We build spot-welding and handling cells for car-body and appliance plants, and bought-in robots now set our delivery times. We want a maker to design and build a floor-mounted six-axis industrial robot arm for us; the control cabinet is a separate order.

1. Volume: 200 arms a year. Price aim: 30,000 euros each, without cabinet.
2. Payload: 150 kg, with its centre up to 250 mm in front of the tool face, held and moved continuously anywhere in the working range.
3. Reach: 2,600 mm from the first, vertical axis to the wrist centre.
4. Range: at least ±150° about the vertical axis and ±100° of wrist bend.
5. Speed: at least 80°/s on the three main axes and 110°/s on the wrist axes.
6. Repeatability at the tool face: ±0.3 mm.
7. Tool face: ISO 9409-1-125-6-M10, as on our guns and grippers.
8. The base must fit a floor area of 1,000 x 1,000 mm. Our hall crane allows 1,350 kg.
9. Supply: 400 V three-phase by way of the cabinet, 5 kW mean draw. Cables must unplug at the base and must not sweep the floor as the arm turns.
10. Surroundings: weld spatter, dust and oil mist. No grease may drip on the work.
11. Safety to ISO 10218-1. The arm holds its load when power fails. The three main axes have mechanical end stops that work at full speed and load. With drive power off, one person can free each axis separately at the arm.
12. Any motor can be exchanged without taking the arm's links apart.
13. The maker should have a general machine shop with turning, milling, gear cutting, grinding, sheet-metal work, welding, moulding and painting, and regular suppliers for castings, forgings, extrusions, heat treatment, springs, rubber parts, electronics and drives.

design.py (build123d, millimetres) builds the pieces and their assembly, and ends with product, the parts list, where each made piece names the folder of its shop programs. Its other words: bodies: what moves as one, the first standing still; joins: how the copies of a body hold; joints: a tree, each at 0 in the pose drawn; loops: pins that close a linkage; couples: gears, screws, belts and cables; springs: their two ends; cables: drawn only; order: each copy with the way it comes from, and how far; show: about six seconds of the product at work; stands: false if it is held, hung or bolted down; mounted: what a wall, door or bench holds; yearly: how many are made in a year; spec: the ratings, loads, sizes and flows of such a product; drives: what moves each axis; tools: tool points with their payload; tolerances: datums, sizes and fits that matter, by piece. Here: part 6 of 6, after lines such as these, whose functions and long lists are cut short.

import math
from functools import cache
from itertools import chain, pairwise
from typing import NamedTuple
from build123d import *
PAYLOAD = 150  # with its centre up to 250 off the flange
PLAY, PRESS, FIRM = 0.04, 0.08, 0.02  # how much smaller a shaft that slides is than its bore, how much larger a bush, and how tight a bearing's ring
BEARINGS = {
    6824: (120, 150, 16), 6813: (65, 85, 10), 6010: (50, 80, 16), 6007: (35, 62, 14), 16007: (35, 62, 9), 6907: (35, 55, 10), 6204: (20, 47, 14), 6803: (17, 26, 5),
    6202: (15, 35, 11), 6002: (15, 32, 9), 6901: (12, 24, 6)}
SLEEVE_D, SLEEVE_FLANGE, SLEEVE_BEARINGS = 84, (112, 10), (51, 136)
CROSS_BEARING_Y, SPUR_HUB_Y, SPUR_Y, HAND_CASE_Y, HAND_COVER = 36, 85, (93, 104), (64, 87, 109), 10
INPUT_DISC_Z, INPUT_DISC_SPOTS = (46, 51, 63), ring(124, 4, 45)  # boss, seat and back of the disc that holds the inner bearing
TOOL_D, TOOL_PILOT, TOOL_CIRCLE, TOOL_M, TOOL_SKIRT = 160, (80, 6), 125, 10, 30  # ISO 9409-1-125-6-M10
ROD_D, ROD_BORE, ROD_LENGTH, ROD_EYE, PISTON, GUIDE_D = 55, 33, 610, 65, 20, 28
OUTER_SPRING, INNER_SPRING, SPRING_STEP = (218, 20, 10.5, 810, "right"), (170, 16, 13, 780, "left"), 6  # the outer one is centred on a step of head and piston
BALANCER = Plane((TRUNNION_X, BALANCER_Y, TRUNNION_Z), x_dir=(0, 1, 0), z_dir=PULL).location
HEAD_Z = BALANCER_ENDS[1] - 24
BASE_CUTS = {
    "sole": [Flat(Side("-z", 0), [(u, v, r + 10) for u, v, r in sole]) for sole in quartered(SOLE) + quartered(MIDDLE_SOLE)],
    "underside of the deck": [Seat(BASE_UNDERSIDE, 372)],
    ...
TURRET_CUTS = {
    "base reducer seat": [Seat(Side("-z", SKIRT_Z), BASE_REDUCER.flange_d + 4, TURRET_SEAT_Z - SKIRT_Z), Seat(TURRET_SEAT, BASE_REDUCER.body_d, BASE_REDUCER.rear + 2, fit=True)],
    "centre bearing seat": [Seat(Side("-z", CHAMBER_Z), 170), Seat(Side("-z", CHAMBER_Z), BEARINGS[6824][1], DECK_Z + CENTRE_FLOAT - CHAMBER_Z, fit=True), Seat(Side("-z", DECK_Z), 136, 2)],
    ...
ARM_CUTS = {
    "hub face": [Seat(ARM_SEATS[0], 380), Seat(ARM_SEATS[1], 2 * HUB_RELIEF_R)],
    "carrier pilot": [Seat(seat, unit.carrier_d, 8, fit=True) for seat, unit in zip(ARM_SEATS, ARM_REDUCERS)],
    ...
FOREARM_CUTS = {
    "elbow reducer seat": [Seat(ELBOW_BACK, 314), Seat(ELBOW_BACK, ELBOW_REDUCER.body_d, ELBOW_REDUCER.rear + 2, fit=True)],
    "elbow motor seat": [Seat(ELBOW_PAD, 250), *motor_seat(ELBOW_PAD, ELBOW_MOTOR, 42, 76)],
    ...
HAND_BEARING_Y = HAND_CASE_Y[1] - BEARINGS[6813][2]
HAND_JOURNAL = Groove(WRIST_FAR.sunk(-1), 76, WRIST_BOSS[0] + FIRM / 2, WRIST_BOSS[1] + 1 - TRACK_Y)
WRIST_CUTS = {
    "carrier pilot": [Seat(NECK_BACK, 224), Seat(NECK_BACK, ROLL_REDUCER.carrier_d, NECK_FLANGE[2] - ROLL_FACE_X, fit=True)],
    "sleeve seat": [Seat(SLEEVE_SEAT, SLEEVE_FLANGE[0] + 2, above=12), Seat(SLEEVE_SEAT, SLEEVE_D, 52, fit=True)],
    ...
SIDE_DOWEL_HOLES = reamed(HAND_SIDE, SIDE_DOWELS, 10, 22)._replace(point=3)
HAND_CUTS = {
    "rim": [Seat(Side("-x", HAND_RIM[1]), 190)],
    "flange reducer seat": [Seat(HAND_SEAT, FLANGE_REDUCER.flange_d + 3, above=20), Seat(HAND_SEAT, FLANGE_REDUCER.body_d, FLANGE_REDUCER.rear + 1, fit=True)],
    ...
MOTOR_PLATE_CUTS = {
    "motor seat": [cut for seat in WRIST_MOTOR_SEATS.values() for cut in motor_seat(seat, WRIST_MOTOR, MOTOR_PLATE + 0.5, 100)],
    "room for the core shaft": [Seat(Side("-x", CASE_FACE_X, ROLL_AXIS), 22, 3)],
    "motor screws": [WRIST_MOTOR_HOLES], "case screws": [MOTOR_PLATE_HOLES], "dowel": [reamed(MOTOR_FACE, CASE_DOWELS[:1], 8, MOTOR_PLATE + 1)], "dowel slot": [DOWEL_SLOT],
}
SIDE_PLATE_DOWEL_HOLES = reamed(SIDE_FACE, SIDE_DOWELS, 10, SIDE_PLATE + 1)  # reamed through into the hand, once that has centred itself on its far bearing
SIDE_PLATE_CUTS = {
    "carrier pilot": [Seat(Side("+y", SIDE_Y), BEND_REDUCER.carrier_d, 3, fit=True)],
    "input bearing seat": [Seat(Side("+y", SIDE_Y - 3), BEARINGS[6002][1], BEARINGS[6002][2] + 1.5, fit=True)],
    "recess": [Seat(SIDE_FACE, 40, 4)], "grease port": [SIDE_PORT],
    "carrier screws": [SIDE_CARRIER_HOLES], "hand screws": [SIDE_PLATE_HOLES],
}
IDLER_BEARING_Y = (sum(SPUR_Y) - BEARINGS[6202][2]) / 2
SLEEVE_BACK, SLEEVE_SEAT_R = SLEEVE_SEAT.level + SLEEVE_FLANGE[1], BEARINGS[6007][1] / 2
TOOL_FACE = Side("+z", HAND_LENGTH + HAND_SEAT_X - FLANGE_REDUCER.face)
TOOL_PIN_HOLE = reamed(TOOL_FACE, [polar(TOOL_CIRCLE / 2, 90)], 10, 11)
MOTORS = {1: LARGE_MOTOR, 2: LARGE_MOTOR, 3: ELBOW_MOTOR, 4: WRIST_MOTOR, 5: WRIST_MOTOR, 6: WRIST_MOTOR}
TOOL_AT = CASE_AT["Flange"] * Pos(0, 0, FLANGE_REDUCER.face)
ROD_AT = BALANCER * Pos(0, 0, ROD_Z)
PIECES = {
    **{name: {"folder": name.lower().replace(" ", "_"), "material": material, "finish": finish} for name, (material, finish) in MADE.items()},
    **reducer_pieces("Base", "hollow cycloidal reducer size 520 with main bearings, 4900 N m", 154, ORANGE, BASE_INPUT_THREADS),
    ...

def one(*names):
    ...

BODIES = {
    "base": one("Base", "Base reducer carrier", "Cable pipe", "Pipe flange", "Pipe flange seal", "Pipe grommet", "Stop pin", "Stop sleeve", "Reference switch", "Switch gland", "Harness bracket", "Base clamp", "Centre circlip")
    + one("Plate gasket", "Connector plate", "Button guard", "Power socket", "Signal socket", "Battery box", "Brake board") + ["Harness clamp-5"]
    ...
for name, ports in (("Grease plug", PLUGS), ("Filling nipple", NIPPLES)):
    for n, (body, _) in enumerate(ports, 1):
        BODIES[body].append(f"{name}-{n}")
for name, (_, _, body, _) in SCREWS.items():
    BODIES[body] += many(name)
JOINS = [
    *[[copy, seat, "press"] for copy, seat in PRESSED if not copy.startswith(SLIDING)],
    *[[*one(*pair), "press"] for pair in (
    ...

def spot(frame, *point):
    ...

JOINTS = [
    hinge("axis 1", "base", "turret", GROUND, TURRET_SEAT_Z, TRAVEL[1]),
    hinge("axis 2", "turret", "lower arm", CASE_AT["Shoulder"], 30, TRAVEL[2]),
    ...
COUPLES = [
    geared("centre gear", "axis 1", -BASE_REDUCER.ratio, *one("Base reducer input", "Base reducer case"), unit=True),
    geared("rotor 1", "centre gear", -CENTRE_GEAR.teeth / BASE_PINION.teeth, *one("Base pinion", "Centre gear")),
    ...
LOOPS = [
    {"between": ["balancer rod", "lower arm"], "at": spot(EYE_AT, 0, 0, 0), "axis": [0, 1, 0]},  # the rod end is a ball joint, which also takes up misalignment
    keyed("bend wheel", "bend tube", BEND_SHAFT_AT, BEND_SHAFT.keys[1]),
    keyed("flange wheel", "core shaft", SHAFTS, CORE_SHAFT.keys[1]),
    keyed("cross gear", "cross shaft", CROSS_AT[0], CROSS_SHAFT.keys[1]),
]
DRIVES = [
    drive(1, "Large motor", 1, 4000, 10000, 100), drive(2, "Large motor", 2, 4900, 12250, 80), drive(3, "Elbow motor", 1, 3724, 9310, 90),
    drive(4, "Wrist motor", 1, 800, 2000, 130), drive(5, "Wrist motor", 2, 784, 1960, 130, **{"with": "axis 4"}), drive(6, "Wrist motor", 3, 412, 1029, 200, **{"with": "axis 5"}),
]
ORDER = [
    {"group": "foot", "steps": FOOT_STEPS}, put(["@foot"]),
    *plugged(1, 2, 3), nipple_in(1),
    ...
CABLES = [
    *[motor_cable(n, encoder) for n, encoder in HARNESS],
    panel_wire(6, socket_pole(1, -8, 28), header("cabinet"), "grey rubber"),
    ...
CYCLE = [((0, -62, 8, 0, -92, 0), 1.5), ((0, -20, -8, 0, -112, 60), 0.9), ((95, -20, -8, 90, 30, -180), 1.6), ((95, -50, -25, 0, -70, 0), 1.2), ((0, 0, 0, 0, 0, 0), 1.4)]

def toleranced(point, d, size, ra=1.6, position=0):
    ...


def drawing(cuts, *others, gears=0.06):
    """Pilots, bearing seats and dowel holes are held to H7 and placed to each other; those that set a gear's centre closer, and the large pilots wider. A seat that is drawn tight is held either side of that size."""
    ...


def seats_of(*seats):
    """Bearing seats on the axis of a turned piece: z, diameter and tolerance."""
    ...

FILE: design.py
TOLERANCES = {
    **{name: drawing(cuts) for name, cuts in (("Base", BASE_CUTS), ("Lower arm", ARM_CUTS), ("Forearm", FOREARM_CUTS), ("Motor plate", MOTOR_PLATE_CUTS))},
    "Turret": drawing(TURRET_CUTS, gears=0.08),
    "Wrist body": drawing(WRIST_CUTS, toleranced((0, HAND_BEARING_Y, 0), HAND_JOURNAL.floor, "js7", 0.8, 0.06)),
    "Hand": drawing(HAND_CUTS | {"side dowels": [SIDE_DOWEL_HOLES]}),
    "Side plate": drawing(SIDE_PLATE_CUTS | {"side dowels": [SIDE_PLATE_DOWEL_HOLES]}),
    "Tool flange": drawing({"tool pin": [TOOL_PIN_HOLE]}, toleranced(TOOL_FACE.point(out=-TOOL_PILOT[1] / 2), TOOL_PILOT[0], "H7"), toleranced(TOOL_FACE.point(out=-TOOL_PILOT[1]), TOOL_D, "h8")),  # ISO 9409-1
    "Bearing sleeve": seats_of(*[(x + 7, 2 * SLEEVE_SEAT_R, "H6") for x in SLEEVE_BEARINGS]),
    "Input disc": seats_of((INPUT_DISC_Z[1] + 5, BEARINGS[6907][1], "H6")),
    "Idler stud": seats_of((IDLER_BEARING_Y + 5, BEARINGS[6202][0], "h6"), (HAND_CASE_Y[1] - 6, 12 + FIRM, "js6")),
    "together": [["Side plate", "Hand"]],
}

product = {
    "name": "Six-axis industrial robot arm, 150 kg, 2600 mm",
    "yearly": 200,
    "pieces": PIECES,
    "bodies": BODIES,
    "joins": JOINS,
    "joints": JOINTS,
    "loops": LOOPS,
    "couples": COUPLES,
    "drives": DRIVES,
    "springs": [{"copy": copy, "from": ["balancer rod", spot(ROD_AT, 0, 0, PISTON - step)], "to": ["balancer", spot(BALANCER, 0, 0, HEAD_Z + step)]} for copy, step in zip(one("Outer spring", "Inner spring"), (SPRING_STEP, 0))],
    "tools": [{"on": "Tool flange-1", "at": spot(TOOL_AT, 0, 0, TOOL_FACE.level), "payload_kg": PAYLOAD}],
    "cables": CABLES,
    "order": ORDER,
    "show": [{"move": {f"axis {n}": angle for n, angle in zip(MOTORS, pose)}, "seconds": seconds} for pose, seconds in CYCLE],
    "tolerances": TOLERANCES,
    "stands": False,
    "mounted": ["Base-1"],
    "spec": {"grams": 1100000, "volts": 400, "watts": 5000},
}
